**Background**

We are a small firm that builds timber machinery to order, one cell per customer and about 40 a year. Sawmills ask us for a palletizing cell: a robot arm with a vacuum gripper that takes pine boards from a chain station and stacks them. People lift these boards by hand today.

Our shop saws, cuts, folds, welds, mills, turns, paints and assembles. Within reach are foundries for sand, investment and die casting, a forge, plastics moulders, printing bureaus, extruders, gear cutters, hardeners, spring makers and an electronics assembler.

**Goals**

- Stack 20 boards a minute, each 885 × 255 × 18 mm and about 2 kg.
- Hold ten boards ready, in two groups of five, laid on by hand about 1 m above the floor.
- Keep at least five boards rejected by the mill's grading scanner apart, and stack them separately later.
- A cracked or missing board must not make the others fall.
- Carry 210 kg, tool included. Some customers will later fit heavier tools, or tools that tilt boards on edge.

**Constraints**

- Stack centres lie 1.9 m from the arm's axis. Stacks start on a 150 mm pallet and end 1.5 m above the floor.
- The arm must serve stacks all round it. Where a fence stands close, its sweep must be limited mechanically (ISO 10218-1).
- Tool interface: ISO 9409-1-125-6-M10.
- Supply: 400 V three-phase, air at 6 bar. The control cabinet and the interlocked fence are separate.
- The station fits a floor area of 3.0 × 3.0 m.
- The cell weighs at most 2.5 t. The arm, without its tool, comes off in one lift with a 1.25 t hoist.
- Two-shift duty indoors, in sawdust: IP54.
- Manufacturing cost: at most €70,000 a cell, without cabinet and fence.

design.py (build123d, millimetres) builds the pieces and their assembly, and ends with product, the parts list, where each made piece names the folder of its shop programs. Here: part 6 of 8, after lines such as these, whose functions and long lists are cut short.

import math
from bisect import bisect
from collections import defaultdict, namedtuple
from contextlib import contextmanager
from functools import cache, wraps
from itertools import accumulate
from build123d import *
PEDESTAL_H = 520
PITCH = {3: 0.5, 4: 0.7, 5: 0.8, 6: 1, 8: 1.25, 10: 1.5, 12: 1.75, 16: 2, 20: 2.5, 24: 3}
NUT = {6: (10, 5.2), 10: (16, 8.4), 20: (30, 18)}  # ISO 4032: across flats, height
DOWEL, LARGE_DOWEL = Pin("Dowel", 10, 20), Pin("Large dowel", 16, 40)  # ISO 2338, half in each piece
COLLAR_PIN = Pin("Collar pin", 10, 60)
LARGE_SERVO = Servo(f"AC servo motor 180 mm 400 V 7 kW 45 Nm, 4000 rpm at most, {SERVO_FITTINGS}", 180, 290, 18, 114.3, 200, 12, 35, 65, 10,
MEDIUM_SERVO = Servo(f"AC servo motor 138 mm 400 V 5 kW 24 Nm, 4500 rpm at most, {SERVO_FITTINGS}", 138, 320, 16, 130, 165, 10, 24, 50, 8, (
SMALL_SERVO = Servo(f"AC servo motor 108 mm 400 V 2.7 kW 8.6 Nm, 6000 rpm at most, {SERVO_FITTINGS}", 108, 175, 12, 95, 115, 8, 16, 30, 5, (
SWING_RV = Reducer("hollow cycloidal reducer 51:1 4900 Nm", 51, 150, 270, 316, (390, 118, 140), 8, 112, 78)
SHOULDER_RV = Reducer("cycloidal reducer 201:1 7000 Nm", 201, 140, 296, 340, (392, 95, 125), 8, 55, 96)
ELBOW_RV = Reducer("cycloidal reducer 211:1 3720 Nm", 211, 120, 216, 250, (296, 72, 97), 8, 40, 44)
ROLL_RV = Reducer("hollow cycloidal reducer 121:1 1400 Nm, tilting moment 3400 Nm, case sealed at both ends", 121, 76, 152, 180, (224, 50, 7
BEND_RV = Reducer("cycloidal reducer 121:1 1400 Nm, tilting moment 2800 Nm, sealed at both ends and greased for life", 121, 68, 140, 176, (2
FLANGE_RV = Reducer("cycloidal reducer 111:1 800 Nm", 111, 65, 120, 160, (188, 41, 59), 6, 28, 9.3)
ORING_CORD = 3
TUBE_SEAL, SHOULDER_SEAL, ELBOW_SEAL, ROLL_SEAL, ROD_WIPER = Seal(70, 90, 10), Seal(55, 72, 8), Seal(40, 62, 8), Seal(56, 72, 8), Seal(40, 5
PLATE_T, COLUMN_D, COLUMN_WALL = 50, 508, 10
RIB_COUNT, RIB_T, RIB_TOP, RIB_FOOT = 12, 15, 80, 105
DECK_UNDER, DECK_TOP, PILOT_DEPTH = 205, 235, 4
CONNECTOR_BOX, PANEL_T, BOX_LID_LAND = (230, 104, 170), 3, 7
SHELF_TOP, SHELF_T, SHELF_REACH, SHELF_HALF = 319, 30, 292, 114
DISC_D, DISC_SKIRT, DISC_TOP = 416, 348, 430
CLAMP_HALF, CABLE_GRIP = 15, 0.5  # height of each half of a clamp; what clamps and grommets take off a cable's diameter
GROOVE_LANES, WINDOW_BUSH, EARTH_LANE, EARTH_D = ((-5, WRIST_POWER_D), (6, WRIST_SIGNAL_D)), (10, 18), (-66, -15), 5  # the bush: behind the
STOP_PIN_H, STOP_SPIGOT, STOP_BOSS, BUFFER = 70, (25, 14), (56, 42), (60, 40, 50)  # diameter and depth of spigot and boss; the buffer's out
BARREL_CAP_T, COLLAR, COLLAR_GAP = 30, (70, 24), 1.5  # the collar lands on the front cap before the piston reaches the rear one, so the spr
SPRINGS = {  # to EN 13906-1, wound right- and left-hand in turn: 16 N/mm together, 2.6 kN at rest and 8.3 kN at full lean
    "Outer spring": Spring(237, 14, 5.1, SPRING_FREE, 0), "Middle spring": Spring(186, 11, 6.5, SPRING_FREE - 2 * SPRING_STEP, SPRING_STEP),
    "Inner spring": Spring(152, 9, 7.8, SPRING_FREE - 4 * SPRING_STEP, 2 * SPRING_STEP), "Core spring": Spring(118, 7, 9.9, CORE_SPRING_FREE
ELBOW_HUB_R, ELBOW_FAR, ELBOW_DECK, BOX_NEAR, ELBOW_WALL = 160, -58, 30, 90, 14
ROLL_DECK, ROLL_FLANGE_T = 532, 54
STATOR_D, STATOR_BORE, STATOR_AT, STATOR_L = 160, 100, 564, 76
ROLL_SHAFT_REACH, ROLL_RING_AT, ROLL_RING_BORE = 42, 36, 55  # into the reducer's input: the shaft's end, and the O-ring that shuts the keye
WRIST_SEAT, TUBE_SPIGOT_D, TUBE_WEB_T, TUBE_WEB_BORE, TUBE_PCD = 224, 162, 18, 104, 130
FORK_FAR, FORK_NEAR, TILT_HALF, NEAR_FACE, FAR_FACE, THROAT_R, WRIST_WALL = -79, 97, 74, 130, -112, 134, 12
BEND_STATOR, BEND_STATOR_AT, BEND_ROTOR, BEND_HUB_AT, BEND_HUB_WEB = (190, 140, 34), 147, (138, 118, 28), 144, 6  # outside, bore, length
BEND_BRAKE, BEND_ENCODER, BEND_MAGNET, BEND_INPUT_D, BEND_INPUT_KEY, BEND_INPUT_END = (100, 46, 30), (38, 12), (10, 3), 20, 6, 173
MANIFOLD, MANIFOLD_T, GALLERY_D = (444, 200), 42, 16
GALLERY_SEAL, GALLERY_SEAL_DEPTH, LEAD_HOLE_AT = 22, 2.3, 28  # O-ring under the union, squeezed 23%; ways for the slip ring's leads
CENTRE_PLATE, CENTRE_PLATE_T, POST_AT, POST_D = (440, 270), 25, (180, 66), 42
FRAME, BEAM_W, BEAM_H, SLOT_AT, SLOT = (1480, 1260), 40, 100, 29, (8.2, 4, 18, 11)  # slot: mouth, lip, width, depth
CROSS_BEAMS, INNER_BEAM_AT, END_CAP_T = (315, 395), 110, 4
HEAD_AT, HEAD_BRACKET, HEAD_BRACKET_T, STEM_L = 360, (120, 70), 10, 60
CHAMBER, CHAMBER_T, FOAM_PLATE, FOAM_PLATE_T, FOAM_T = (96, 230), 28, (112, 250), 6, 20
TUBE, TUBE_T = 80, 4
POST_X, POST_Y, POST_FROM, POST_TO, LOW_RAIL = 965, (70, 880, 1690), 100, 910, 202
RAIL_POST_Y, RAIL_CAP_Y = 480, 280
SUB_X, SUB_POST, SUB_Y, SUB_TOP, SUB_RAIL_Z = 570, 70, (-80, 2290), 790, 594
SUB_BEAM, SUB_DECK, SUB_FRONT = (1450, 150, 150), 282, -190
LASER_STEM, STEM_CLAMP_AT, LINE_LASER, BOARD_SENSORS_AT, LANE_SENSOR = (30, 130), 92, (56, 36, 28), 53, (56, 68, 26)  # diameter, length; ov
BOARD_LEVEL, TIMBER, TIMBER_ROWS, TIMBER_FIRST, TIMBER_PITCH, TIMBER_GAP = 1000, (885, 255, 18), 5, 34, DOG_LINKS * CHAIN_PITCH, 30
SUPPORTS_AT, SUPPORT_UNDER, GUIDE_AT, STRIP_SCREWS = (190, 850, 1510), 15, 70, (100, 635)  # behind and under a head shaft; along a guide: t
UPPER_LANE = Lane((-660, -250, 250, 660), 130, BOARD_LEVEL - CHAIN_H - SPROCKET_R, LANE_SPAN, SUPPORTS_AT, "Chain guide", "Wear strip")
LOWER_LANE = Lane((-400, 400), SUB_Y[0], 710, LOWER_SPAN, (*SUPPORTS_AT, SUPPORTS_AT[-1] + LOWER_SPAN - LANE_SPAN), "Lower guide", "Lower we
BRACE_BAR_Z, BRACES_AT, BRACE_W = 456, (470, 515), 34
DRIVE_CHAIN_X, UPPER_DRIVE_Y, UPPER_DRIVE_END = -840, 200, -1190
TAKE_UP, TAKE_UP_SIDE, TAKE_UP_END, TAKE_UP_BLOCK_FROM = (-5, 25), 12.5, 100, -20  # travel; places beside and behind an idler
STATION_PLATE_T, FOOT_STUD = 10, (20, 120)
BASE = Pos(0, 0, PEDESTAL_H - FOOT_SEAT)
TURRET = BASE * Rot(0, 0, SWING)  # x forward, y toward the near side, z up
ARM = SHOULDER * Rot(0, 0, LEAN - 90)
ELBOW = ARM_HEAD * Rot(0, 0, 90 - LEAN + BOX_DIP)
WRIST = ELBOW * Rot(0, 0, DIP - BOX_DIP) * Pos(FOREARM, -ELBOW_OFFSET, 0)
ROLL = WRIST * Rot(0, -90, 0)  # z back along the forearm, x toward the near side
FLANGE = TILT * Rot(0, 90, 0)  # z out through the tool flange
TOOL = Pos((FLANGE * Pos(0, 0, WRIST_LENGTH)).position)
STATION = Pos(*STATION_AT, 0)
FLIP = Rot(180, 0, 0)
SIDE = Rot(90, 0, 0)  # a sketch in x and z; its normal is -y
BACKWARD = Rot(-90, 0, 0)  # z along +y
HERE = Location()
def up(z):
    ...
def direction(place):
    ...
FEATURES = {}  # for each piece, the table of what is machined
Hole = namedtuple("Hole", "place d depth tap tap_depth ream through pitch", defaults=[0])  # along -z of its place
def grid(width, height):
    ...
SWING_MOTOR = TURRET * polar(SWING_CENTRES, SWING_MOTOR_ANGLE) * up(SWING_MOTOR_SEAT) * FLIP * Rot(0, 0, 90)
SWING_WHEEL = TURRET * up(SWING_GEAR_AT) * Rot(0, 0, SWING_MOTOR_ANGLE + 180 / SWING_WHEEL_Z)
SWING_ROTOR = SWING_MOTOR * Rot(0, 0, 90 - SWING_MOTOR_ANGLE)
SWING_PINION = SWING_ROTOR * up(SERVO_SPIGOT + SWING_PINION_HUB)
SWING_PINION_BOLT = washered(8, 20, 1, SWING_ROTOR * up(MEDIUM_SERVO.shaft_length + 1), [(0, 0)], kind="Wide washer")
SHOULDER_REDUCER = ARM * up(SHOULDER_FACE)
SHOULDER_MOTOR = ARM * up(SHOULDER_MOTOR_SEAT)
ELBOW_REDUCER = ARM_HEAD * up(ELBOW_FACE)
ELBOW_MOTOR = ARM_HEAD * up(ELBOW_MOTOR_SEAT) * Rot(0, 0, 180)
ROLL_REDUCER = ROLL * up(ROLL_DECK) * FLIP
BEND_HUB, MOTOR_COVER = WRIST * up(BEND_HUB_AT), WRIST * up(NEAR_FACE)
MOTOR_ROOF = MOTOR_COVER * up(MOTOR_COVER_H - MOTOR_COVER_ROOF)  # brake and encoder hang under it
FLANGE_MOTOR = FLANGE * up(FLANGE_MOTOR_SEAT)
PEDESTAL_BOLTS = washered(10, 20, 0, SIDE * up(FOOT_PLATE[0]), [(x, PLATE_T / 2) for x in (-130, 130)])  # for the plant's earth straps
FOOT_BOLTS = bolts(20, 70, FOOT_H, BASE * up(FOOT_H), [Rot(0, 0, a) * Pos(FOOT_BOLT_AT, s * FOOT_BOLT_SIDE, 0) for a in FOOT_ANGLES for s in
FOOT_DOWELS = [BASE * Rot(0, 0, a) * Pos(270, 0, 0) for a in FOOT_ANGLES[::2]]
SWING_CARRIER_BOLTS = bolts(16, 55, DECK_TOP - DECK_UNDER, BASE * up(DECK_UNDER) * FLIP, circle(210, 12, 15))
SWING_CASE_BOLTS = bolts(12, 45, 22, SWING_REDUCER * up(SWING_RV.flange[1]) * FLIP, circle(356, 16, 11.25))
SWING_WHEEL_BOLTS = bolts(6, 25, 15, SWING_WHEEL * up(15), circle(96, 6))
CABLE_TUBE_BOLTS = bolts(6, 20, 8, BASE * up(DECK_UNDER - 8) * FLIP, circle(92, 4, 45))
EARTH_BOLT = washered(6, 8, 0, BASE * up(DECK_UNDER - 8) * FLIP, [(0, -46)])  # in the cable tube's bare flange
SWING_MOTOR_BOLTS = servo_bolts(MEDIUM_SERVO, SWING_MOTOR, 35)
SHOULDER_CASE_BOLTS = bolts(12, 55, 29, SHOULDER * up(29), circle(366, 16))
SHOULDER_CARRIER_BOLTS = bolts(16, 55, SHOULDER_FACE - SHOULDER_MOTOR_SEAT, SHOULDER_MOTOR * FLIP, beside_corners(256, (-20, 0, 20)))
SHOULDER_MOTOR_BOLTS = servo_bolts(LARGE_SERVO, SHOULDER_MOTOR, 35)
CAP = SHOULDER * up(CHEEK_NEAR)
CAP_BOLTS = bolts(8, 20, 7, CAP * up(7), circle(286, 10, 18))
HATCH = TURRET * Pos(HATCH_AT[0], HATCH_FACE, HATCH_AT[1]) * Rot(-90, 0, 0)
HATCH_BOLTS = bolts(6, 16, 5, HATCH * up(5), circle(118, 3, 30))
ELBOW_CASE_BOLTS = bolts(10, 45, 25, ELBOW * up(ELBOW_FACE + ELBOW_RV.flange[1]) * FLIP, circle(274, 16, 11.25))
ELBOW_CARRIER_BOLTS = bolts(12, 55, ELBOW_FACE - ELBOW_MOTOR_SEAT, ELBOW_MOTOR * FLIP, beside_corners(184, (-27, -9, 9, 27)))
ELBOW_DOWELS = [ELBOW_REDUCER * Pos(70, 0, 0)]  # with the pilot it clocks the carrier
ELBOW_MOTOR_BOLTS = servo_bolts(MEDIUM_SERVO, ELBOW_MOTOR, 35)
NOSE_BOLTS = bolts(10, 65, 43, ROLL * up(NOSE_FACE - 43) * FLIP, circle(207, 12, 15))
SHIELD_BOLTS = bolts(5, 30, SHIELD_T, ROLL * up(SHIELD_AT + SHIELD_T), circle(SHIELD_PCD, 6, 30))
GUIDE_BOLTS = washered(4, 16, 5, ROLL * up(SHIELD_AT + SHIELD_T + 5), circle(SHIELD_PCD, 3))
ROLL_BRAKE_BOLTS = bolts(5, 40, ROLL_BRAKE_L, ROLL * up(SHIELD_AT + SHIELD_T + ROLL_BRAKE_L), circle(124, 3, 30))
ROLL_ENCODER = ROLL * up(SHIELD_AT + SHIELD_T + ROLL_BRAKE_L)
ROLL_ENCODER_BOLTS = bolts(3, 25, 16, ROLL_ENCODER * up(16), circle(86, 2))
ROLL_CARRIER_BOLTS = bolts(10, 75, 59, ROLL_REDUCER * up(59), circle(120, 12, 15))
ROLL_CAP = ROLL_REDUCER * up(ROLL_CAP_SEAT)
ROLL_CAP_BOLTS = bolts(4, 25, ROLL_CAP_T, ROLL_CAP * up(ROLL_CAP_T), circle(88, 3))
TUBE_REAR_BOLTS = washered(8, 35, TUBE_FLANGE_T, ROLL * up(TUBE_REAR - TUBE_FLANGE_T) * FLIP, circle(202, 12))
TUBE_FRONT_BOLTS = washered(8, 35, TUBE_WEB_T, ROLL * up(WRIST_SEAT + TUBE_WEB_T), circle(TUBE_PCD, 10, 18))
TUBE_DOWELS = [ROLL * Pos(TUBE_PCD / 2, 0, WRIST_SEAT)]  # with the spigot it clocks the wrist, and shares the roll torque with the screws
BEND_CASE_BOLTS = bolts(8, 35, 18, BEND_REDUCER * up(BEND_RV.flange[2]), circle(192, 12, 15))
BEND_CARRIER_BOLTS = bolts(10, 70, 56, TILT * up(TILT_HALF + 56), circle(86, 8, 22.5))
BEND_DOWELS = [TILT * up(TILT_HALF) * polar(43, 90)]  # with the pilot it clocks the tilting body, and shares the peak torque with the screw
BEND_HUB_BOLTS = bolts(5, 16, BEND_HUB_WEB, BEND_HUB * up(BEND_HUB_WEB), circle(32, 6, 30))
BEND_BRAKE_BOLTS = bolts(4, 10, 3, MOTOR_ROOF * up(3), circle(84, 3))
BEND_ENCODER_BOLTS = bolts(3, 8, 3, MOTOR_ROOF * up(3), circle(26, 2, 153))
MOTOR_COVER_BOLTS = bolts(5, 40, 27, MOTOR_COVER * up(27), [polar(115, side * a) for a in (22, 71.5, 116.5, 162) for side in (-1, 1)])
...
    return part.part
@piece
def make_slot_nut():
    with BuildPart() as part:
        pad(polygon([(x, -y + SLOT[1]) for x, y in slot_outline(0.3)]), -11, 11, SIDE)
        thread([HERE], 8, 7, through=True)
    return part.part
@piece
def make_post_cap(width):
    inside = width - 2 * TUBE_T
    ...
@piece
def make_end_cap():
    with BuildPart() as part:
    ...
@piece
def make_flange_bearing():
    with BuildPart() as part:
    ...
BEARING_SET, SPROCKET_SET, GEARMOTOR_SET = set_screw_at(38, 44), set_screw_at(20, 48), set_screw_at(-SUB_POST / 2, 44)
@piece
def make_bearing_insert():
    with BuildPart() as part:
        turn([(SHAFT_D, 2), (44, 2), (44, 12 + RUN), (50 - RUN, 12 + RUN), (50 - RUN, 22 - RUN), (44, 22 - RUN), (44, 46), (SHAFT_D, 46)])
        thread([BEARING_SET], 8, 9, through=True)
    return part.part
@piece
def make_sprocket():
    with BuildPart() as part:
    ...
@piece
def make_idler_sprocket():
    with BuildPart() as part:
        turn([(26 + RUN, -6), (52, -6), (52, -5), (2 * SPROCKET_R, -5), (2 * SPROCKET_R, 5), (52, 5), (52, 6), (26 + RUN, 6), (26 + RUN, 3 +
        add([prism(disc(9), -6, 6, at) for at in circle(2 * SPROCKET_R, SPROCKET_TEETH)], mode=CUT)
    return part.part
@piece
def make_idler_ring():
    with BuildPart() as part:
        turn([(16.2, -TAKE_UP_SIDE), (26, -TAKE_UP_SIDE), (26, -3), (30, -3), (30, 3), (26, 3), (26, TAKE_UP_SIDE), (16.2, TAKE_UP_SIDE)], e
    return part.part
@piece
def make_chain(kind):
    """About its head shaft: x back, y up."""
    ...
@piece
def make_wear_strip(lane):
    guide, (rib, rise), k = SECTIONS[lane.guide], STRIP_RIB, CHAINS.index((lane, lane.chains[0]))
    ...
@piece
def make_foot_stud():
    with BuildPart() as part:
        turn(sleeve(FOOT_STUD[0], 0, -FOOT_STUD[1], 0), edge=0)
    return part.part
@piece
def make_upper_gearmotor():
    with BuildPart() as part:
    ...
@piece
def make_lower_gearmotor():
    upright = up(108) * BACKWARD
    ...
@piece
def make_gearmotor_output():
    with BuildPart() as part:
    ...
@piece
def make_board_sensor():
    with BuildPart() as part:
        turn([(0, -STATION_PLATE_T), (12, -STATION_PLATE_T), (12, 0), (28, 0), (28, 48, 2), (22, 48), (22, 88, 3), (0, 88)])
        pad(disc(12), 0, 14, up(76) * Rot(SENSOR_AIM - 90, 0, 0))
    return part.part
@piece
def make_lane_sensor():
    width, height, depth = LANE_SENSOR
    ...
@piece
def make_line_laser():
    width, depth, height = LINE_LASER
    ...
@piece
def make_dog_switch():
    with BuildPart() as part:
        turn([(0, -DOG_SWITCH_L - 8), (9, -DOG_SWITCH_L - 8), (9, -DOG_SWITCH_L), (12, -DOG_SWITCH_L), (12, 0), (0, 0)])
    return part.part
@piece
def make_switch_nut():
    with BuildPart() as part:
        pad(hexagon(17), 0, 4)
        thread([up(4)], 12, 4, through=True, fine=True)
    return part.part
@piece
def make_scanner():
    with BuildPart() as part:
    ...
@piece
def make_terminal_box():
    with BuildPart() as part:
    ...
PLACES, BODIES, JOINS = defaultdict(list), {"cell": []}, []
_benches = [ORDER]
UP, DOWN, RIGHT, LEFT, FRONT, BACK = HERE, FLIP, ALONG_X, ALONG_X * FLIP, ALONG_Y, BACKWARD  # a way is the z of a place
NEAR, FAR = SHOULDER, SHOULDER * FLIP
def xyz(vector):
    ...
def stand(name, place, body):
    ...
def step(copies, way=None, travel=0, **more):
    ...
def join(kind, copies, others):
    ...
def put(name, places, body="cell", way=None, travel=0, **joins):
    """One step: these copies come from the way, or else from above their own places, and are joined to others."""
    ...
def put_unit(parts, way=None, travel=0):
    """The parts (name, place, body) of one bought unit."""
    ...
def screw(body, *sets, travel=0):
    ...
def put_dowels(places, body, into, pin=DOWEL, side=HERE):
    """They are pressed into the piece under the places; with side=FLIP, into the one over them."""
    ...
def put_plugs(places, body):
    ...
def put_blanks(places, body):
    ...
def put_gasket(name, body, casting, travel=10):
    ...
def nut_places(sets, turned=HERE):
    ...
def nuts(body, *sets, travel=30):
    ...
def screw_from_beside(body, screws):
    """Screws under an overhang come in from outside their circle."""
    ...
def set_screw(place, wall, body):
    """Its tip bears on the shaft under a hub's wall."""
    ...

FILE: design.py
@contextmanager
def group(name, way=None, travel=0, **more):
    """Built aside, then put in as one."""
    _benches.append([])
    yield
    steps = _benches.pop()
    _benches[-1].append({"group": name, "steps": steps})
    step(["@" + name], way, travel, **more)


def put_servo(servo, at, body, rotor_body, rotor_at=None, travel=0):
    parts = [(f"Servo {servo.frame} {part}", at, body) for part in ("stator", "brake", "encoder")]
    return put_unit([*parts, (f"Servo {servo.frame} rotor", rotor_at or at, rotor_body)], at * FLIP, travel)[-1]


REDUCERS = {"Swing": SWING_RV, "Shoulder": SHOULDER_RV, "Elbow": ELBOW_RV, "Roll": ROLL_RV, "Bend": BEND_RV, "Flange": FLANGE_RV}


def put_reducer(axis, bodies, way=None, travel=0):
    mount = MOUNTS[REDUCERS[axis]]
    copies = put_unit([(f"{axis} reducer {part}", mount.case, body) for part, body in zip(("case", "carrier", "input"), bodies)], way, travel)
    if mount.o_ring:
        over_top = mount.o_ring > REDUCERS[axis].flange[2]
        put(f"{axis} O-ring", mount.case * up(mount.o_ring), bodies[0], mount.case * (UP if over_top else DOWN), 40)
    return copies[-1]


def put_bearing(name, at, inner_body, outer_body, way, travel):
    return put_unit([(f"{name} inner ring", at, inner_body), (f"{name} outer ring", at, outer_body)], way, travel)


def build_pedestal():
    foot = put("Pedestal foot", HERE)
    column = put("Pedestal column", up(PLATE_T), travel=20, weld=foot)
    ribs = put("Pedestal rib", [Rot(0, 0, 360 * k / RIB_COUNT) * Pos(COLUMN_D / 2, RIB_T / 2, PLATE_T) * SIDE for k in range(RIB_COUNT)], way=UP, travel=PEDESTAL_H, weld=foot + column)
    put("Pedestal top", PEDESTAL_TOP, travel=20, weld=column + ribs)
    put_dowels(FOOT_DOWELS, "cell", "Pedestal top-1", LARGE_DOWEL)
    screw("cell", PEDESTAL_BOLTS)


def build_base():
    with group("base", UP, 40):
        put("Base", BASE)
        step([stand("Stop slider", STOP_PINS[2], "swing stop")], path=[xyz(-direction(SHELF) * (SHELF_T + 5)), xyz(direction(SHELF * ALONG_X) * 120)])
        put_stop(2, "swing stop")
        with group("turntable", UP, 160):
            put("Turntable", TURRET, "turret")
            with group("swing reducer", DOWN, 220):
                put_reducer("Swing", ("turret", "cell", "swing input"))
                put("Swing wheel", SWING_WHEEL, "swing input", travel=30)
                screw("swing input", SWING_WHEEL_BOLTS)
            screw("turret", SWING_CASE_BOLTS)
            put("Cable tube seal", TURRET * up(DISC_TOP - TUBE_SEAL.width), "turret", travel=30, press=["Turntable-1"])
        screw("cell", SWING_CARRIER_BOLTS)
        put("Cable tube", BASE * up(DECK_UNDER), way=DOWN, travel=460)
        screw("cell", CABLE_TUBE_BOLTS, EARTH_BOLT)
    screw_from_beside("cell", FOOT_BOLTS)
    put("Window bush", CONNECTOR_WINDOW * up(-WINDOW_BUSH[0]), travel=40, press=["Base-1"])
    with group("connector box", CONNECTOR_WINDOW, 40):
        put("Connector box", CONNECTOR_WINDOW)
        put("Encoder battery", BATTERIES[0], way=CONNECTOR_WINDOW, travel=160)
        put("Axis board", BASE_BOARD, travel=120)
        screw("cell", BATTERY_BOLTS[0], BASE_BOARD_BOLTS)
    screw("cell", BOX_BOLTS, travel=CONNECTOR_BOX[2] + 20)
    with group("connector panel", PANEL, 40):
        put("Connector panel", PANEL)
        for name, (at, _) in PANEL_SOCKETS.items():
            put(name, PANEL * Pos(*at, PANEL_T), travel=30)
            put(f"{name} nut", PANEL * Pos(*at, 0) * FLIP, travel=30)
        screw("cell", EARTH_STUDS[0])
        nuts("cell", EARTH_STUDS[0])
    screw("cell", PANEL_BOLTS)
    with group("connector lid", BOX_LID, 30):
        put("Connector lid", BOX_LID)
        screw("cell", EARTH_STUDS[1])
        nuts("cell", EARTH_STUDS[1])
    screw("cell", BOX_LID_BOLTS)
    with group("swing motor", UP, 80):
        put_servo(MEDIUM_SERVO, SWING_MOTOR, "turret", "swing rotor", SWING_ROTOR)
        put("Swing pinion", SWING_PINION, "swing rotor", travel=60)
        screw("swing rotor", SWING_PINION_BOLT)
    screw("turret", SWING_MOTOR_BOLTS, SPARE_BOLTS)
    put_plugs(SWING_PLUGS, "turret")
    put_clamp("Harness clamp", CLAMPS[-1], CLAMP_BOLTS[-1], "turret")
    put("Conduit holder", HOLDERS[0], "turret", travel=40)
    put("Cable clip", SWING_CLIP, "turret", travel=30)
    screw("turret", HOLDER_BOLTS[0], SWING_CLIP_BOLT)


def put_clamp(name, at, screws, body, travel=20):
    for half in (HERE, up(2 * CLAMP_HALF) * Rot(0, 180, 0)):
        put(name, at * half, body, at, travel)
    screw(body, screws)


def put_stop(k, body):
    with group(f"end stop {k + 1}", STOP_PINS[k], 40):
        pin = put("Stop pin", STOP_PINS[k], body)
        put("Buffer", STOP_PINS[k] * up(STOP_PIN_H - BUFFER[2]), body, travel=60, press=pin)
    screw(body, STOP_PIN_BOLTS[k])


def build_lower_arm():
    put_stop(0, "turret")
    with group("shoulder reducer", FAR, 120):
        put_reducer("Shoulder", ("turret", "lower arm", "shoulder rotor"))
    screw("turret", SHOULDER_CASE_BOLTS)
    put_plugs(SHOULDER_PLUGS, "turret")
    put("Shoulder cap", CAP, "turret", travel=20)
    put("Hatch cover", HATCH, "turret", travel=20)
    screw("turret", CAP_BOLTS, HATCH_BOLTS)
    with group("lower arm", FAR, 120):
        arm = put("Lower arm", ARM, "lower arm")
        for name, at in (("Shoulder seal", SHOULDER_REDUCER), ("Elbow seal", ELBOW_REDUCER)):
            put(name, at * up(-4) * FLIP, "lower arm", NEAR, 80, press=arm)
    screw("lower arm", SHOULDER_CARRIER_BOLTS)
    put_servo(LARGE_SERVO, SHOULDER_MOTOR, "lower arm", "shoulder rotor", travel=130)
    screw("lower arm", SHOULDER_MOTOR_BOLTS)
    for at, screws in zip(CLAMPS[:-1], CLAMP_BOLTS):
        put_clamp("Harness clamp", at, screws, "lower arm")
    put("Conduit holder", HOLDERS[1], "lower arm", travel=40)
    screw("lower arm", HOLDER_BOLTS[1], ARM_STRIP_BOLTS)


def build_balancer():
    eye = BALANCER * up(ROD_REACH)

    def bracket(side, way):
        put_dowels(BRACKET_DOWELS[side], "turret", "Turntable-1", LARGE_DOWEL)
        with group(f"{side.lower()} bracket", way, 60):
            plate = put(f"{side} bracket", BRACKETS[side], "turret")
            put("Trunnion bush", BRACKETS[side], "turret", travel=40, press=plate)
        screw("turret", BRACKET_BOLTS[side])

    bracket("Near", NEAR)
    with group("balancer", FAR, 400):
        put("Balancer barrel", BALANCER, "balancer")
        for boss in BARREL_BOSSES:
            put("Trunnion pin", BALANCER * boss, "balancer", travel=20)
        screw("balancer", *TRUNNION_PIN_BOLTS)
        with group("spring pack", FRONT_CAP, 560):  # the rod reaches through the free springs; a spindle in its end thread draws it out until the collar can be pinned
            cap = put("Balancer front cap", FRONT_CAP, "balancer")
            put("Rod bush", FRONT_CAP * up(-30), "balancer", travel=70, press=cap)
            put("Rod wiper", FRONT_CAP * up(BARREL_CAP_T) * FLIP, "balancer", FRONT_CAP, 20, press=cap)
            for name, spring in SPRINGS.items():
                put(name, FRONT_CAP * FLIP * up(spring.seat), "balancer", REAR_CAP, 520)
            with group("piston", REAR_CAP, 900):
                put("Balancer piston", PISTON, "rod")
                put("Balancer rod", ROD, "rod", travel=30)
                screw("rod", PISTON_BOLT)
            collar = put("Rod collar", ROD_COLLAR, "rod", travel=280)
            put(COLLAR_PIN.name, COLLAR_HOLE * up(-(COLLAR[0] + COLLAR_PIN.length) / 2), "rod", travel=80, press=collar)
        screw("balancer", FRONT_CAP_BOLTS)
        put("Balancer rear cap", REAR_CAP, "balancer", travel=20)
        screw("balancer", REAR_CAP_BOLTS)
        put_unit([("Rod end", eye, "rod"), ("Rod end ring", eye * Rot(0, 90, 0), "lower arm")], eye, 60)
    bracket("Far", FAR)
    put("Crank pin", CRANK_PIN, "lower arm", travel=80)  # the jacking screws hold the rod's eye in line; then they make way for their plugs
    screw("lower arm", CRANK_BOLT)
    put("Jacking plug", JACK_PLUGS, "balancer", travel=30)


def build_elbow():
    with group("elbow", NEAR, 120):
        casting = put("Elbow housing", ELBOW_HOUSING, "elbow")
        put("Harness grommet", ELBOW * Pos(*HARNESS_INLET, ELBOW_FAR), "elbow", FAR, 30, press=casting)
        put_plugs(ELBOW_PLUGS, "elbow")
        put_blanks(ELBOW_TOOLING, "elbow")
        put_stop(1, "elbow")
        with group("elbow reducer", FAR, 100):
            put_reducer("Elbow", ("elbow", "lower arm", "elbow rotor"))
            put_dowels(ELBOW_DOWELS, "lower arm", "Elbow reducer carrier-1", side=FLIP)
        screw("elbow", ELBOW_CASE_BOLTS)
    screw("lower arm", ELBOW_CARRIER_BOLTS)
    put_servo(MEDIUM_SERVO, ELBOW_MOTOR, "lower arm", "elbow rotor", travel=120)
    screw("lower arm", ELBOW_MOTOR_BOLTS)
    with group("roll motor", ROLL_REDUCER, 240):
        housing = put("Roll motor housing", ROLL, "elbow")
        put("Roll stator", ROLL * up(STATOR_AT), "elbow", travel=100, glue=housing)  # epoxy: the hot aluminium would let go of a light press fit
        with group("roll rotor", ROLL, 185):
            shaft = put("Roll shaft", ROLL, "roll rotor")
            put("Roll rotor", ROLL * up(STATOR_AT), "roll rotor", travel=160, press=shaft)
            for at, way in ((FRONT_BEARING_AT, ROLL_REDUCER), (REAR_BEARING_AT, ROLL)):
                join("press", shaft, put_bearing("Bearing 6912", ROLL * up(at), "roll rotor", "elbow", way, 80)[0])
        join("press", housing, ["Bearing 6912 outer ring-1"])
        put("Roll seal", ROLL * up(ROLL_DECK), "elbow", ROLL_REDUCER, 70, press=housing)
        step([stand("Roll key", ROLL * ROLL_KEY, "roll rotor")], path=[xyz(direction(ROLL * ROLL_KEY) * 10), xyz(direction(ROLL_REDUCER) * 60)])
        put("Roll end shield", ROLL, "elbow", travel=80, press=["Bearing 6912 outer ring-2"])
        screw("elbow", SHIELD_BOLTS)
        join("press", shaft, put_unit([("Roll brake", ROLL, "elbow"), ("Roll brake disc", ROLL, "roll rotor")], ROLL, 60)[1])
        screw("elbow", ROLL_BRAKE_BOLTS)
        join("press", shaft, put_unit([("Roll encoder", ROLL_ENCODER, "elbow"), ("Roll encoder ring", ROLL_ENCODER, "roll rotor")], ROLL, 30)[1])
        screw("elbow", ROLL_ENCODER_BOLTS)
        put("Roll cable guide", ROLL, "elbow", travel=290)
        screw("elbow", GUIDE_BOLTS)
    screw("elbow", NOSE_BOLTS)
    with group("roll reducer", ROLL_REDUCER, 110):
        put_reducer("Roll", ("forearm", "elbow", "roll rotor"))
        put("Roll shaft O-ring", ROLL_REDUCER * up(ROLL_RING_AT), "roll rotor", ROLL, 50)
    screw("elbow", ROLL_CARRIER_BOLTS)
    put_plugs(ROLL_PLUGS, "forearm")
    with group("roll front cap", ROLL_REDUCER, 40):
        cap = put("Roll front cap", ROLL_CAP, "elbow")
        put("Roll seal", ROLL_CAP * up(-4), "elbow", ROLL, 20, press=cap)
    screw("elbow", ROLL_CAP_BOLTS)
    put("Axis board", ELBOW_BOARD, "elbow", travel=140)
    put("Plug block", PLUG_BLOCK, "elbow", travel=150)
    screw("elbow", ELBOW_BOARD_BOLTS, PLUG_BLOCK_BOLTS)
    put_clamp("Lead clamp", LEAD_CLAMP, LEAD_CLAMP_BOLTS, "elbow", 110)
    for name in ("Side cover gasket", "Drum gasket", "Lid gasket", "Battery box gasket"):
        put_gasket(name, "elbow", "Elbow housing", 40)
    with group("battery box", BATTERY_SEAT, 30):
        put("Battery box", BATTERY_SEAT, "elbow")
        put("Encoder battery", BATTERIES[1], "elbow", travel=130)
        screw("elbow", BATTERY_BOLTS[1])
    for name, at, screws in (("Elbow side cover", SIDE_COVER, SIDE_COVER_BOLTS), ("Elbow lid", LID, LID_BOLTS), ("Elbow drum", ELBOW, DRUM_BOLTS), ("Drum lid", DRUM_LID, DRUM_LID_BOLTS)):
        put(name, at, "elbow", travel=110)
        screw("elbow", screws)
    screw("elbow", BATTERY_BOX_BOLTS, HUB_BOLTS)

def build_wrist():
    with group("wrist", ROLL_REDUCER, 40):
        housing = put("Wrist housing", WRIST, "forearm")
        put_blanks([WRIST * at for at in WRIST_TOOLING], "forearm")
        put("Wrist bush", ROLL * up(WRIST_SEAT), "forearm", travel=30, press=housing)
        with group("hand", ROLL_REDUCER, 260):
            casting = put("Tilting body", FLANGE, "tilt")
            for side in (0, 1):
                put_blanks([FLANGE * at * up(-2) for at in TILT_TOOLING_HOLES[side::2]], "tilt")
            put_servo(SMALL_SERVO, FLANGE_MOTOR, "tilt", "flange rotor", travel=170)
            screw("tilt", FLANGE_MOTOR_BOLTS)
            put_reducer("Flange", ("tilt", "tool", "flange rotor"), FLANGE, 50)
            screw("tilt", FLANGE_CASE_BOLTS)
            put_plugs(FLANGE_PLUGS, "tilt")
            put_dowels(TOOL_FLANGE_DOWELS, "tool", "Flange reducer carrier-1")
            put("Tool flange", TOOL_FLANGE, "tool", travel=20)
            screw("tool", TOOL_FLANGE_BOLTS)
            put_dowels(TOOL_DOWELS, "tool", "Tool flange-1")
            put("Groove bush", GROOVE_BUSH, "tilt", travel=50, press=casting)
            put_gasket("Tilt cover gasket", "tilt", "Tilting body", 70)
            put("Tilt cover", TILT_COVER, "tilt", travel=70)
            screw("tilt", TILT_COVER_BOLTS)
        with group("bend reducer", NEAR, 80):
            put_reducer("Bend", ("forearm", "tilt", "bend rotor"))
            put_dowels(BEND_DOWELS, "tilt", "Bend reducer carrier-1", side=FLIP)
        screw("forearm", BEND_CASE_BOLTS)
        screw("tilt", BEND_CARRIER_BOLTS)
        with group("trunnion", FAR, 50):
            trunnion = put("Wrist trunnion", TRUNNION, "tilt")
            join("press", trunnion, put_bearing("Bearing 6913", WRIST * up(FAR_FACE + 12), "tilt", "forearm", NEAR, 40)[0])
        join("press", ["Wrist housing-1"], ["Bearing 6913 outer ring-1"])
        screw("tilt", TRUNNION_BOLTS)
        with group("bend rotor", NEAR, 50):
            hub = put("Bend rotor hub", BEND_HUB, "bend rotor")
            put("Bend rotor", BEND_HUB * up(BEND_HUB_WEB), "bend rotor", travel=40, glue=hub)
        screw("bend rotor", BEND_HUB_BOLTS, travel=40)
        put("Encoder magnet", WRIST * up(BEND_INPUT_END - 1), "bend rotor", travel=20, glue=["Bend reducer input-1"])
        with group("bend stator", NEAR, 70):
            cover = put("Bend motor cover", MOTOR_COVER, "forearm")
            put("Bend stator", WRIST * up(BEND_STATOR_AT), "forearm", FAR, 70, glue=cover)
            put("Bend encoder", MOTOR_ROOF, "forearm", FAR, 70)
            put_unit([("Bend brake", MOTOR_ROOF, "forearm"), ("Bend brake disc", MOTOR_ROOF, "bend rotor")], FAR, 70)
            screw("forearm", BEND_ENCODER_BOLTS, BEND_BRAKE_BOLTS)
        screw("forearm", MOTOR_COVER_BOLTS)
        put_dowels(TUBE_DOWELS, "forearm", "Wrist housing-1")
        put("Forearm tube", ROLL, "forearm", travel=200)
        screw("forearm", TUBE_FRONT_BOLTS)
        put_gasket("Cable cover gasket", "forearm", "Wrist housing")
        cover = put("Cable cover", CABLE_COVER, "forearm", travel=20)
        put("Outlet grommet", CABLE_COVER * up(OUTLET_H + 2), "forearm", travel=20, press=cover)
        screw("forearm", CABLE_COVER_BOLTS)
    screw_from_beside("forearm", TUBE_REAR_BOLTS)


def put_slot_nuts(screws, way, travel):
    """They slide in from a beam's end, the furthest first."""
    for at in sorted(screws, key=lambda at: at.position.dot(direction(way))):
        put("Slot nut", at, "tool", way, travel)


def build_gripper():
    put_unit([("Union housing", FLANGE, "tilt"), ("Union spindle", TOOL, "tool")], DOWN, 90)
    stay = UNION_STAY_BOLT.places[0]
    put("Stay spacer", stay * up(-UNION_STAY_BOLT.grip), "tilt", stay * BACKWARD, 100)
    screw("tilt", UNION_STAY_BOLT)
    screw("tool", TOOL_BOLTS)
    with group("gripper", DOWN, 30):
        cross_beam = lambda x, *coming: put("Cross beam", GRIPPER_FRAME * Pos(x, 0, 0) * ALONG_Y, "tool", *coming)
        cross_beam(-CROSS_BEAMS[0])
        put("Inner beam", [GRIPPER_FRAME * Pos(0, y, 0) * ALONG_X for y in (-INNER_BEAM_AT, INNER_BEAM_AT)], "tool", travel=20)
        put_slot_nuts(nut_places([CENTRE_PLATE_BOLTS], Rot(0, 0, 90)), RIGHT, 2 * CROSS_BEAMS[0])
        cross_beam(CROSS_BEAMS[0], RIGHT, 20)
        screw("tool", *INNER_BOLTS)
        put("Long beam", GRIPPER_FRAME * Pos(0, -LONG_BEAM_AT, 0) * ALONG_X, "tool", FRONT, 20)
        cross_beam(-CROSS_BEAMS[1], UP, 120)
        cross_beam(CROSS_BEAMS[1], UP, 120)
        put_slot_nuts(nut_places(HEAD_BOLTS + EJECTOR_BOLTS), BACK, FRAME[1])
        put("Long beam", GRIPPER_FRAME * Pos(0, LONG_BEAM_AT, 0) * ALONG_X, "tool", BACK, 20)
        for plate, screws in zip(JOINT_PLATES, JOINT_BOLTS):
            put("Joint plate", plate, "tool", travel=10)
            screw("tool", screws)
        for side, screws, sling in zip((1, -1), CORNER_BOLTS, SLING_BOLTS):
            at = GRIPPER_FRAME * Pos(side * SIDE_BEAM_AT, 0, 0) * ALONG_Y
            side_beam = put("Side beam", at, "tool", screws.places[0], 20)
            screw("tool", screws)
            put_slot_nuts(nut_places([sling]), BACK, FRAME[1])
            screw("tool", sling)
            for end in (HERE, FLIP):
                put("End cap", at * end * up(BEAM_LENGTH["side"] / 2), "tool", travel=20, press=side_beam)
        put("Centre plate", CENTRE_PLATE_AT, "tool", travel=20)
        screw("tool", CENTRE_PLATE_BOLTS)
        with group("gripper adapter", ADAPTER_AT, 20):
            put("Gripper adapter", ADAPTER_AT, "tool")
            put_dowels(ADAPTER_DOWELS, "tool", "Gripper adapter-1", side=FLIP)
        screw("tool", ADAPTER_BOLTS)
        put_dowels(MANIFOLD_DOWELS, "tool", "Gripper adapter-1")
        put("Manifold post", [ADAPTER_AT * Pos(x, y, 0) for x, y in grid(2 * POST_AT[0], 2 * POST_AT[1])], "tool", travel=90)
        put("Manifold", MANIFOLD_AT, "tool", travel=20)
        screw("tool", POST_BOLTS)
        put_dowels(UNION_DOWELS, "tool", "Manifold-1")
        put("Manifold O-ring", MANIFOLD_AT * up(MANIFOLD_T - GALLERY_SEAL_DEPTH + ORING_CORD / 2), "tool", travel=20)
        for plug in GALLERY_PLUGS:
            put("Gallery plug", plug, "tool", travel=30)
        for port in MANIFOLD_PORTS:
            put("Hose fitting", port, "tool", travel=20)
        put("Ejector", EJECTORS, "tool", travel=20)
        for k, head in enumerate(HEADS, 1):
            with group(f"plunger {k}", DOWN, 50):
                put("Head bracket", head, "tool")
                put("Suction stem", head, "tool", DOWN, 50)
                put("Stem nut", head * up(HEAD_BRACKET_T), "tool", travel=30)
        screw("tool", *EJECTOR_BOLTS, *HEAD_BOLTS)
        for k, (head, screws) in enumerate(zip(HEADS, CHAMBER_BOLTS), 1):
            with group(f"suction head {k}", DOWN, 20):
                put("Suction chamber", head * CHAMBER_DROP, "tool")
                plate = put("Foam plate", head * CHAMBER_DROP, "tool", DOWN, 10)
                screw("tool", screws)
                put("Suction foam", head * CHAMBER_DROP * up(-FOAM_PLATE_T - FOAM_T), "tool", DOWN, 10, glue=plate)
    screw("tool", STACK_BOLTS)


def station(x, y, z, along=HERE):
    return STATION * Pos(x, y, z) * along


def put_foot(x, y):
    """The frame is levelled by the nut under its shoe; the other two lock that nut and the stud."""
    m, length = FOOT_STUD
    with group(f"foot {len(PLACES['Station foot']) + 1}", DOWN, 40):
        put("Station foot", station(x, y, 0))
        put("Foot stud", station(x, y, length + 0.5), travel=20)
        for z in (STATION_PLATE_T, *(POST_FROM - STATION_PLATE_T - k * NUT[m][1] for k in (2, 1))):
            put(f"Nut M{m}", station(x, y, z), travel=length)


def weld_guides(lane, supports):
    for (of, _), guide, idler in zip(CHAINS, GUIDES, IDLERS):
        if of is lane:
            put(lane.guide, guide, way=UP, travel=170, weld=supports)
            plate = put("Tensioner plate", idler * up(TAKE_UP_SIDE), way=BACK, travel=200, weld=supports[-1:])
            put("Tensioner lug", idler * TAKE_UP_LUG, way=BACK, travel=40, weld=plate)


def supports_of(lane, name):
    return [station(-SECTIONS[name].length / 2, lane.y + y, lane.z - SUPPORT_UNDER, ALONG_X) for y in lane.supports]


def build_station_frame():
    shoe_z, top_rail, sides = POST_FROM - STATION_PLATE_T, POST_TO - TUBE / 2, []
    for k, s in enumerate((-1, 1)):  # one side frame, then the tubes across, then the other
        outward = RIGHT if s > 0 else LEFT
        with group(f"side frame {k + 1}", *((outward, 30) if k else ())):
            posts, tops = put("Frame post", FRAME_POSTS[k]), []
            for y, at in zip(POST_Y, FRAME_POSTS[k + 2::2]):
                tubes = put("Side tube", [station(s * POST_X, y + TUBE / 2, z, BACKWARD) for z in (LOW_RAIL, top_rail)], travel=20, weld=posts[-1:])
                posts += put("Frame post", at, way=BACK, travel=20, weld=tubes)
                tops += tubes[1:]
            head = put("Head post", HEAD_POSTS[k], way=outward, travel=20, weld=posts[:1])
            prop = put("Rail post", station(s * HEAD_X_AT, RAIL_POST_Y, POST_TO - TUBE), way=outward, travel=20, weld=tops[:1])
            put("Side rail", SIDE_RAILS[k], way=UP, travel=70, weld=head + prop)
            put("Bearing plate" if k else "Drive plate", BEARING_PLATES[2 * k], way=outward * FLIP, travel=20, weld=tops[:1])
            if s < 0:
                put("Motor plate", MOTOR_PLATE, travel=20, weld=head)
            put("Outrigger", station(0, 0, shoe_z) if s > 0 else station(0, 0, POST_FROM, Rot(0, 180, 0)), way=DOWN, travel=20, weld=posts[:1] + head)
            for y, post in zip(POST_Y[1:], posts[1:]):
                put("Post shoe", station(s * POST_X, y, shoe_z), way=DOWN, travel=20, weld=[post])
        sides.append((posts, tops))
        if not k:
            low = put("Cross tube", [station(-INSIDE, y, LOW_RAIL, ALONG_X) for y in POST_Y], travel=20)
            high = put("Top tube", TOP_TUBE, travel=20)
            put("Stop seat", STOP_SEATS, travel=20, weld=high)
    supports = put("Guide support", supports_of(UPPER_LANE, "Guide support"), way=UP, travel=200)
    for posts, tops in sides:
        JOINS.extend([*pair, "weld"] for pair in (*zip(low, posts), *zip(high, posts), *zip(supports, tops + tops[1:])))
    put("Bearing plate", BEARING_PLATES[1], way=UP, travel=220, weld=high + supports[:1])
    put("Switch plate", SWITCH_PLATE, way=UP, travel=240, weld=supports[:1])
    weld_guides(UPPER_LANE, supports)
    put("Divider", station(0, UPPER_LANE.y + SUPPORTS_AT[0] - SUPPORT.w / 2, UPPER_LANE.z + DECK + SECTIONS["Divider"].h / 2, BACKWARD), way=UP, travel=170, weld=supports)
    sills = put("Sill", [station(s * SUB_X, SUB_FRONT + SUB_BEAM[1], SUB_DECK - SILL_H / 2, BACKWARD) for s in (-1, 1)], way=FRONT, travel=2600, weld=low)
    beam = put("Front beam", FRONT_BEAM, way=FRONT, travel=40, weld=sills)
    put("Foot hanger", FOOT_HANGER, way=FRONT, travel=100, weld=beam)
    with group("inner frame", FRONT, 2700):
        rear = put("Rear post", INNER_POSTS[2])
        tubes = put("Inner tube", INNER_TUBES[1], travel=20, weld=rear)
        rear += put("Rear post", INNER_POSTS[3], way=RIGHT, travel=20, weld=tubes)
        rods = put("Guide rod", [station(s * SUB_X, SUB_Y[0] + SUB_POST / 2, LOWER_LANE.z + DECK + SECTIONS["Guide rod"].w / 2, BACKWARD) for s in (-1, 1)], way=FRONT, travel=20)
        front = put("Inner post", INNER_POSTS[:2], way=FRONT, travel=20)
        tubes += put("Inner tube", INNER_TUBES[0], way=FRONT, travel=90, weld=front)
        for post, bearing in zip(front, SHAFT_BEARINGS["lower drive"]):
            put("Post sleeve", [bearing * Pos(*at, 0) * FLIP for at in BEARING_HOLES], travel=SUB_POST + 10, weld=[post])
        supports = put("Lower support", supports_of(LOWER_LANE, "Lower support"), way=DOWN, travel=450, weld=rods)
        weld_guides(LOWER_LANE, supports)
        for stands in GUIDE_STANDS:
            for at, support in zip(stands, supports[::2]):
                put("Guide stand", at, travel=100, weld=[support])
        props = [put("Support post", pair, way=DOWN, travel=40, weld=[support]) for pair, support in zip(SUPPORT_POSTS, supports)]
    JOINS.extend([*pair, "weld"] for pair in (*zip(rods, rear), *zip(rods, front), *zip(front, beam * 2), *(pair for posts in (rear, *props) for pair in zip(posts, sills))))
    for s, prop in zip((-1, 1), props[0]):
        bar = [stand("Brace bar", station(s * SUB_X - SECTIONS["Brace bar"].length / 2, BRACE_BAR_Y, BRACE_BAR_Z, ALONG_X), "cell")]
        step(bar, path=[[0, -20, 0], [-s * 200, 0, 0], [0, -400, 0]])
        join("weld", bar, [prop])
        put("Brace", [station(s * x - STATION_PLATE_T / 2, 0, 0, ALONG_X) for x in BRACES_AT], way=FRONT, travel=300, weld=bar + beam)
    put("Stop arm", STOP_ARMS, travel=40, weld=high)


def build_feet():
    for s in (-1, 1):
        for x, y in (*OUTRIGGER_FEET, *((POST_X, y) for y in POST_Y[1:])):
            put_foot(s * x, y)
        put(f"Nut M{FOOT_STUD[0]}", station(s * OUTRIGGER_FEET[1][0], OUTRIGGER_FEET[1][1], POST_FROM), travel=40)
    with group("centre foot", DOWN, 60):
        plate = put("Centre foot plate", CENTRE_FOOT * up(-STATION_PLATE_T))
        put("Centre foot", CENTRE_FOOT, travel=20, weld=plate)
        rivet_nuts("Centre foot", FOOT_HANGER_BOLTS)
    screw("cell", FOOT_HANGER_BOLTS)


SPROCKETS, CHAIN_COPIES = {}, {}


def put_shaft_bearing(name, k, way, travel):
    at = SHAFT_BEARINGS[name][k]
    put_unit([("Flange bearing", at, "cell"), ("Flange bearing insert", at * INSERT_TURN[name], name)], way, travel)


def put_shaft(name, way=None, travel=0):
    shaft = SHAFT_PARTS[name]
    put(shaft.piece, SHAFTS[name] * up(shaft.start), name, way, travel)


def put_sprocket(name, x, way, travel):
    SPROCKETS[name, x], = put("Sprocket", SHAFTS[name] * up(x), name, way, travel)


def put_sprocket_key(name, x, **more):
    at = shaft_key(name, x + SPROCKET_MIDDLE)
    step([stand("Sprocket key", at, name)], at, 20, **more)


def lock_shaft(name):
    """The keys carry the torque; set screws keep the hubs in their places."""
    for x in SHAFT_PARTS[name].sprockets:
        set_screw(SHAFTS[name] * up(x) * SPROCKET_SET, 9, name)
    for at in SHAFT_BEARINGS[name]:
        set_screw(at * INSERT_TURN[name] * BEARING_SET, 7, name)


def put_gearmotor(level, at, screws, turned, travel=0):
    name = f"{level.lower()} drive"
    put("Gearmotor key", shaft_key(name, SHAFT_PARTS[name].gearmotor), name, travel=20)
    put_unit([(f"{level} gearmotor", at, "cell"), (f"{level} gearmotor output", at * turned, name)], at, 140)
    screw("cell", screws, travel=travel)
    set_screw(at * turned * GEARMOTOR_SET, 7, name)


def build_conveyors():
    for k, ((lane, _), guide, idler) in enumerate(zip(CHAINS, GUIDES, IDLERS)):
        put(lane.strip, guide, way=BACK, travel=2600)
        screw("cell", STRIP_BOLTS[k])
        put("Tensioner block", idler * TAKE_UP_BLOCK, way=UP, travel=400)
        put_unit([("Idler sprocket", idler, f"idler {k + 1}"), ("Idler sprocket ring", idler, "cell")], BACK, 400)
        screw("cell", AXLE_BOLTS[k], TAKE_UP_BOLTS[k])
    put("Side guide", SIDE_GUIDES, way=BACK, travel=2600)
    screw("cell", *SIDE_GUIDE_BOLTS)

    put("Dog switch", DOG_SWITCH, way=LEFT, travel=50)
    put("Switch nut", SWITCH_PLATE * FLIP, travel=40)

    name = "upper drive"
    put_shaft_bearing(name, 0, RIGHT, 60)
    screw("cell", *SHAFT_BEARING_BOLTS[name])
    put_shaft(name, LEFT, 500)
    put_sprocket_key(name, DRIVE_CHAIN_X)
    put_sprocket(name, DRIVE_CHAIN_X, RIGHT, 60)
    lock_shaft(name)
    put_gearmotor("Upper", UPPER_GEARMOTOR, UPPER_GEARMOTOR_BOLTS, HERE)

    name = "upper head"
    with group("head shaft", UP, 200):
        put_shaft(name)
        put_shaft_bearing(name, 1, RIGHT, INSIDE)
        for x in sorted(SHAFT_PARTS[name].sprockets, key=abs):
            put_sprocket_key(name, x)
            put_sprocket(name, x, RIGHT if x > 0 else LEFT, INSIDE)
        put_shaft_bearing(name, 0, LEFT, 60)
        put_shaft_bearing(name, 2, RIGHT, 60)
        lock_shaft(name)
    screw("cell", *SHAFT_BEARING_BOLTS[name])

    name = "lower drive"
    put_shaft_bearing(name, 0, RIGHT, 60)
    put_shaft_bearing(name, 1, LEFT, 60)
    screw("cell", SHAFT_BEARING_BOLTS[name][0])
    nuts("cell", SHAFT_BEARING_BOLTS[name][0])
    rivet_nuts("Inner tube", *NIP_GUARD_BOLTS)
    put("Nip guard", NIP_GUARDS, way=FRONT, travel=120)
    screw("cell", *NIP_GUARD_BOLTS)
    for x in LOWER_LANE.chains:
        SPROCKETS[name, x] = stand("Sprocket", SHAFTS[name] * up(x), name)
        step([SPROCKETS[name, x]], path=[[0, 12, 0], [0, 0, 400]])
    put("Shaft collar", SHAFT_COLLARS, name, FRONT, 150)
    put_shaft(name, RIGHT, 1900)
    for x in LOWER_LANE.chains:
        put_sprocket_key(name, x, aside={SPROCKETS[name, x]: [-50, 0, 0]})
    lock_shaft(name)
    for at in SHAFT_COLLARS:
        set_screw(at * COLLAR_SET, 9, name)
    put_gearmotor("Lower", LOWER_GEARMOTOR, SHAFT_BEARING_BOLTS[name][1], Rot(0, 0, 180), travel=300)

    for name, shaft, xs in (("Drive chain", "upper head", [DRIVE_CHAIN_X]), ("Upper chain", "upper head", UPPER_LANE.chains), ("Lower chain", "lower drive", LOWER_LANE.chains)):
        CHAIN_COPIES.update({x: stand(name, SHAFTS[shaft] * up(x), "cell") for x in xs})
        step([CHAIN_COPIES[x] for x in xs], in_place="wound")  # laid round the sprockets and closed by its connecting link


def rivet_nuts(tube, *sets):
    for screws in sets:
        for at in nut_places([screws]):
            _, k = min(((place.position - at.position).length, k) for k, place in enumerate(PLACES[tube], 1))
            put(f"Rivet nut M{screws.m}", at, travel=25, crimp=[f"{tube}-{k}"])

def build_station_fittings():
    rivet_nuts("Frame post", RAIL_BOLTS, *POST_PLATE_BOLTS)
    rivet_nuts("Head post", *GUARD_BOLTS, *HEAD_POST_BOLTS, TERMINAL_BOX_BOLTS, STATION_EARTH_BOLT)
    rivet_nuts("Top tube", TOP_TUBE_BOLTS, *LANE_SENSOR_BOLTS)
    rivet_nuts("Side rail", *GUSSET_BOLTS, *RAIL_TAB_BOLTS, *RAIL_CAP_BOLTS, SCANNER_BOLTS)
    rivet_nuts("Front beam", *BEAM_PLATE_BOLTS, CENTRE_POST_BOLTS)
    for name, places, screws in (("Front rail", [FRONT_RAIL], [RAIL_BOLTS]), ("Beam plate", BEAM_PLATES + POST_PLATES, BEAM_PLATE_BOLTS + POST_PLATE_BOLTS), ("Post guard", GUARDS, GUARD_BOLTS), ("Board stop", BOARD_STOPS, STOP_BOLTS),
                                 ("Lane stop", LANE_STOPS, LANE_STOP_BOLTS), ("Lane sensor", LANE_SENSORS, LANE_SENSOR_BOLTS)):
        put(name, places, way=FRONT, travel=120)
        screw("cell", *screws)
    for name, post, places in (("Head post cap", "Head post", HEAD_POSTS), ("Inner post cap", "Inner post", INNER_POSTS[:2])):
        for k, at in enumerate(places, 1):
            put(name, at * up(SECTIONS[post].length), travel=15, press=[f"{post}-{k}"])
    put("Side gusset", GUSSETS, way=UP, travel=120)
    put("Rail tab", RAIL_TABS, way=UP, travel=120)
    put("Rail cap", [screws.places[0] * up(-screws.grip) for screws in RAIL_CAP_BOLTS], travel=20)
    put("Scanner", SCANNER, travel=20)
    put("Terminal box", TERMINAL_BOX, way=BACK, travel=120)
    screw("cell", TOP_TUBE_BOLTS, *HEAD_POST_BOLTS, *GUSSET_BOLTS, *RAIL_TAB_BOLTS, *RAIL_CAP_BOLTS, SCANNER_BOLTS, TERMINAL_BOX_BOLTS, STATION_EARTH_BOLT)
    with group("centre post", FRONT, 120):
        foot = put("Centre post foot", CENTRE_POST)
        post = put("Centre post", CENTRE_POST * up(STATION_PLATE_T), travel=20, weld=foot)
        put("Centre head", CENTRE_HEAD_AT, travel=20, weld=post)
        put("Centre cap", CENTRE_CAP, travel=20, weld=post)
        put("Board sensor", BOARD_SENSORS, travel=20)
        put("Laser stem", LASER_STEM_AT, travel=100)
        screw("cell", LASER_STEM_BOLT, CENTRE_HEAD_BOLTS, *CENTRE_HEAD_SIDE_BOLTS)
        put("Stem clamp", STEM_CLAMP, travel=60)
        set_screw(STEM_CLAMP * STEM_CLAMP_SET, (SECTIONS["Stem clamp"].h - LASER_STEM[0]) / 2, "cell")
        put("Line laser", LINE_LASER_AT, travel=20)
        screw("cell", LINE_LASER_BOLTS)
    screw("cell", CENTRE_POST_BOLTS)
    for side, chains in ((-1, (1, 2)), (1, (3, 4))):
        first = side * (TIMBER[0] + TIMBER_GAP) / 2 - TIMBER[0] / 2
        places = [station(first, TIMBER_FIRST + TIMBER[1] / 2 + row * TIMBER_PITCH, BOARD_LEVEL + TIMBER[2] / 2, ALONG_X) for row in range(TIMBER_ROWS)]
        put("Timber board", places, way=UP, travel=60, rests=[f"Upper chain-{k}" for k in chains])


with group("station"):
    build_station_frame()
    build_feet()
    build_conveyors()
    build_station_fittings()
with group("robot", BACK, 2400):
    build_pedestal()
    build_base()
    build_lower_arm()
    build_balancer()
    build_elbow()
    build_wrist()
    build_gripper()


# ================================================================ materials and finishes
WHITE, BLACK, ORANGE, BLUE, GREY = "#f1f1ee paint", "#17181a paint", "#f26a12 paint", "#1546b4 paint", "#7d8186 paint"
IRON, CAST_ALLOY, ALLOY, STEEL, SHAFT_STEEL, GEAR_STEEL, NYLON = "ductile iron", "aluminium A356", "aluminium 6061-T6", "mild steel S235", "steel C45", "case-hardening steel 16MnCr5", "PA12"
MADE = {name: kind for kind, names in {
    (IRON, WHITE): ["Base", "Turntable", "Lower arm", "Tilting body", "Balancer barrel", "Near bracket"],
    (CAST_ALLOY, WHITE): ["Elbow housing", "Forearm tube", "Wrist housing", "Shoulder cap", "Bend motor cover", "Connector box", "Hatch cover", "Elbow side cover", "Elbow drum", "Elbow lid", "Battery box", "Cable cover", "Tilt cover"],
    (NYLON, "light grey plastic"): ["Harness clamp", "Roll cable guide", "Lead clamp"],
    (ALLOY, WHITE): ["Roll motor housing", "Balancer front cap", "Balancer rear cap", "Drum lid"],
    (ALLOY, BLUE): ["Gripper adapter", "Suction chamber", "Head bracket"],
    (ALLOY, "aluminium"): ["Roll end shield", "Roll front cap", "Bend rotor hub", "Manifold", "Manifold post", "Centre plate", "Joint plate", "Foam plate", "Stem clamp"],
    (ALLOY, GREY): ["Rail cap"],
    ("aluminium 6063-T6", "aluminium"): ["Long beam", "Side beam", "Cross beam", "Inner beam"],
    (STEEL, WHITE): ["Connector panel", "Connector lid", "Far bracket"],
    (STEEL, ORANGE): ["Front rail", "Post guard", "Side gusset", "Rail tab", "Board stop", "Centre post", "Centre post foot", "Centre head", "Centre cap"],
    (STEEL, BLACK): ["Pedestal foot", "Pedestal column", "Pedestal rib", "Pedestal top", "Frame post", "Side tube", "Cross tube", "Head post", "Rail post", "Side rail", "Bearing plate", "Motor plate", "Drive plate", "Outrigger", "Post shoe",
                     "Station foot", "Guide support", "Chain guide", "Divider", "Sill", "Front beam", "Centre foot", "Centre foot plate", "Inner post", "Post sleeve", "Inner tube", "Guide rod", "Beam plate",
                     "Top tube", "Lower support", "Rear post", "Foot hanger", "Guide stand", "Tensioner plate", "Tensioner lug", "Stop seat", "Switch plate",
                     "Lower guide", "Support post", "Brace bar", "Brace", "Stop arm", "Lane stop"],
    (STEEL, GREY): ["Nip guard"],
    (STEEL, "blackened steel"): ["Tensioner block", "Laser stem"],
    (SHAFT_STEEL, "steel"): ["Cable tube", "Balancer piston", "Roll shaft", "Wrist trunnion", "Upper drive shaft", "Head shaft", "Lower shaft", "Side guide", "Rod collar", "Stop slider", "Shaft collar"],
    ("alloy steel 42CrMo4", "steel"): ["Tool flange", "Trunnion pin", "Crank pin", "Stop pin", "Balancer rod"],
    (GEAR_STEEL, "steel"): ["Swing wheel", "Swing pinion"],
    ("spring steel", "steel"): list(SPRINGS),
    ("foam", "black rubber"): ["Suction foam", *GASKETS],
    ("FR4", "green plastic"): ["Axis board"],
}.items() for name in names}
SHAPES = {}


def placed(name, shape):
    SHAPES[name] = shape
    return [at * shape for at in PLACES[name]]


def screws(m, length):
    return placed(f"Screw M{m}x{length}", make_screw(m, length))


def male(d, z0, z1, pitch=None):
    return {"male": True, "d": d, "pitch": pitch or PITCH[d], "from": [0, 0, z0], "to": [0, 0, z1]}


def tapped(name):
    holes = [f for f in FEATURES[SHAPES[name]] if isinstance(f, Hole) and f.tap]
    return [{"male": False, "d": h.tap, "pitch": h.pitch, "from": xyz(h.place.position), "to": xyz((h.place * up(-h.tap_depth)).position)} for h in holes]
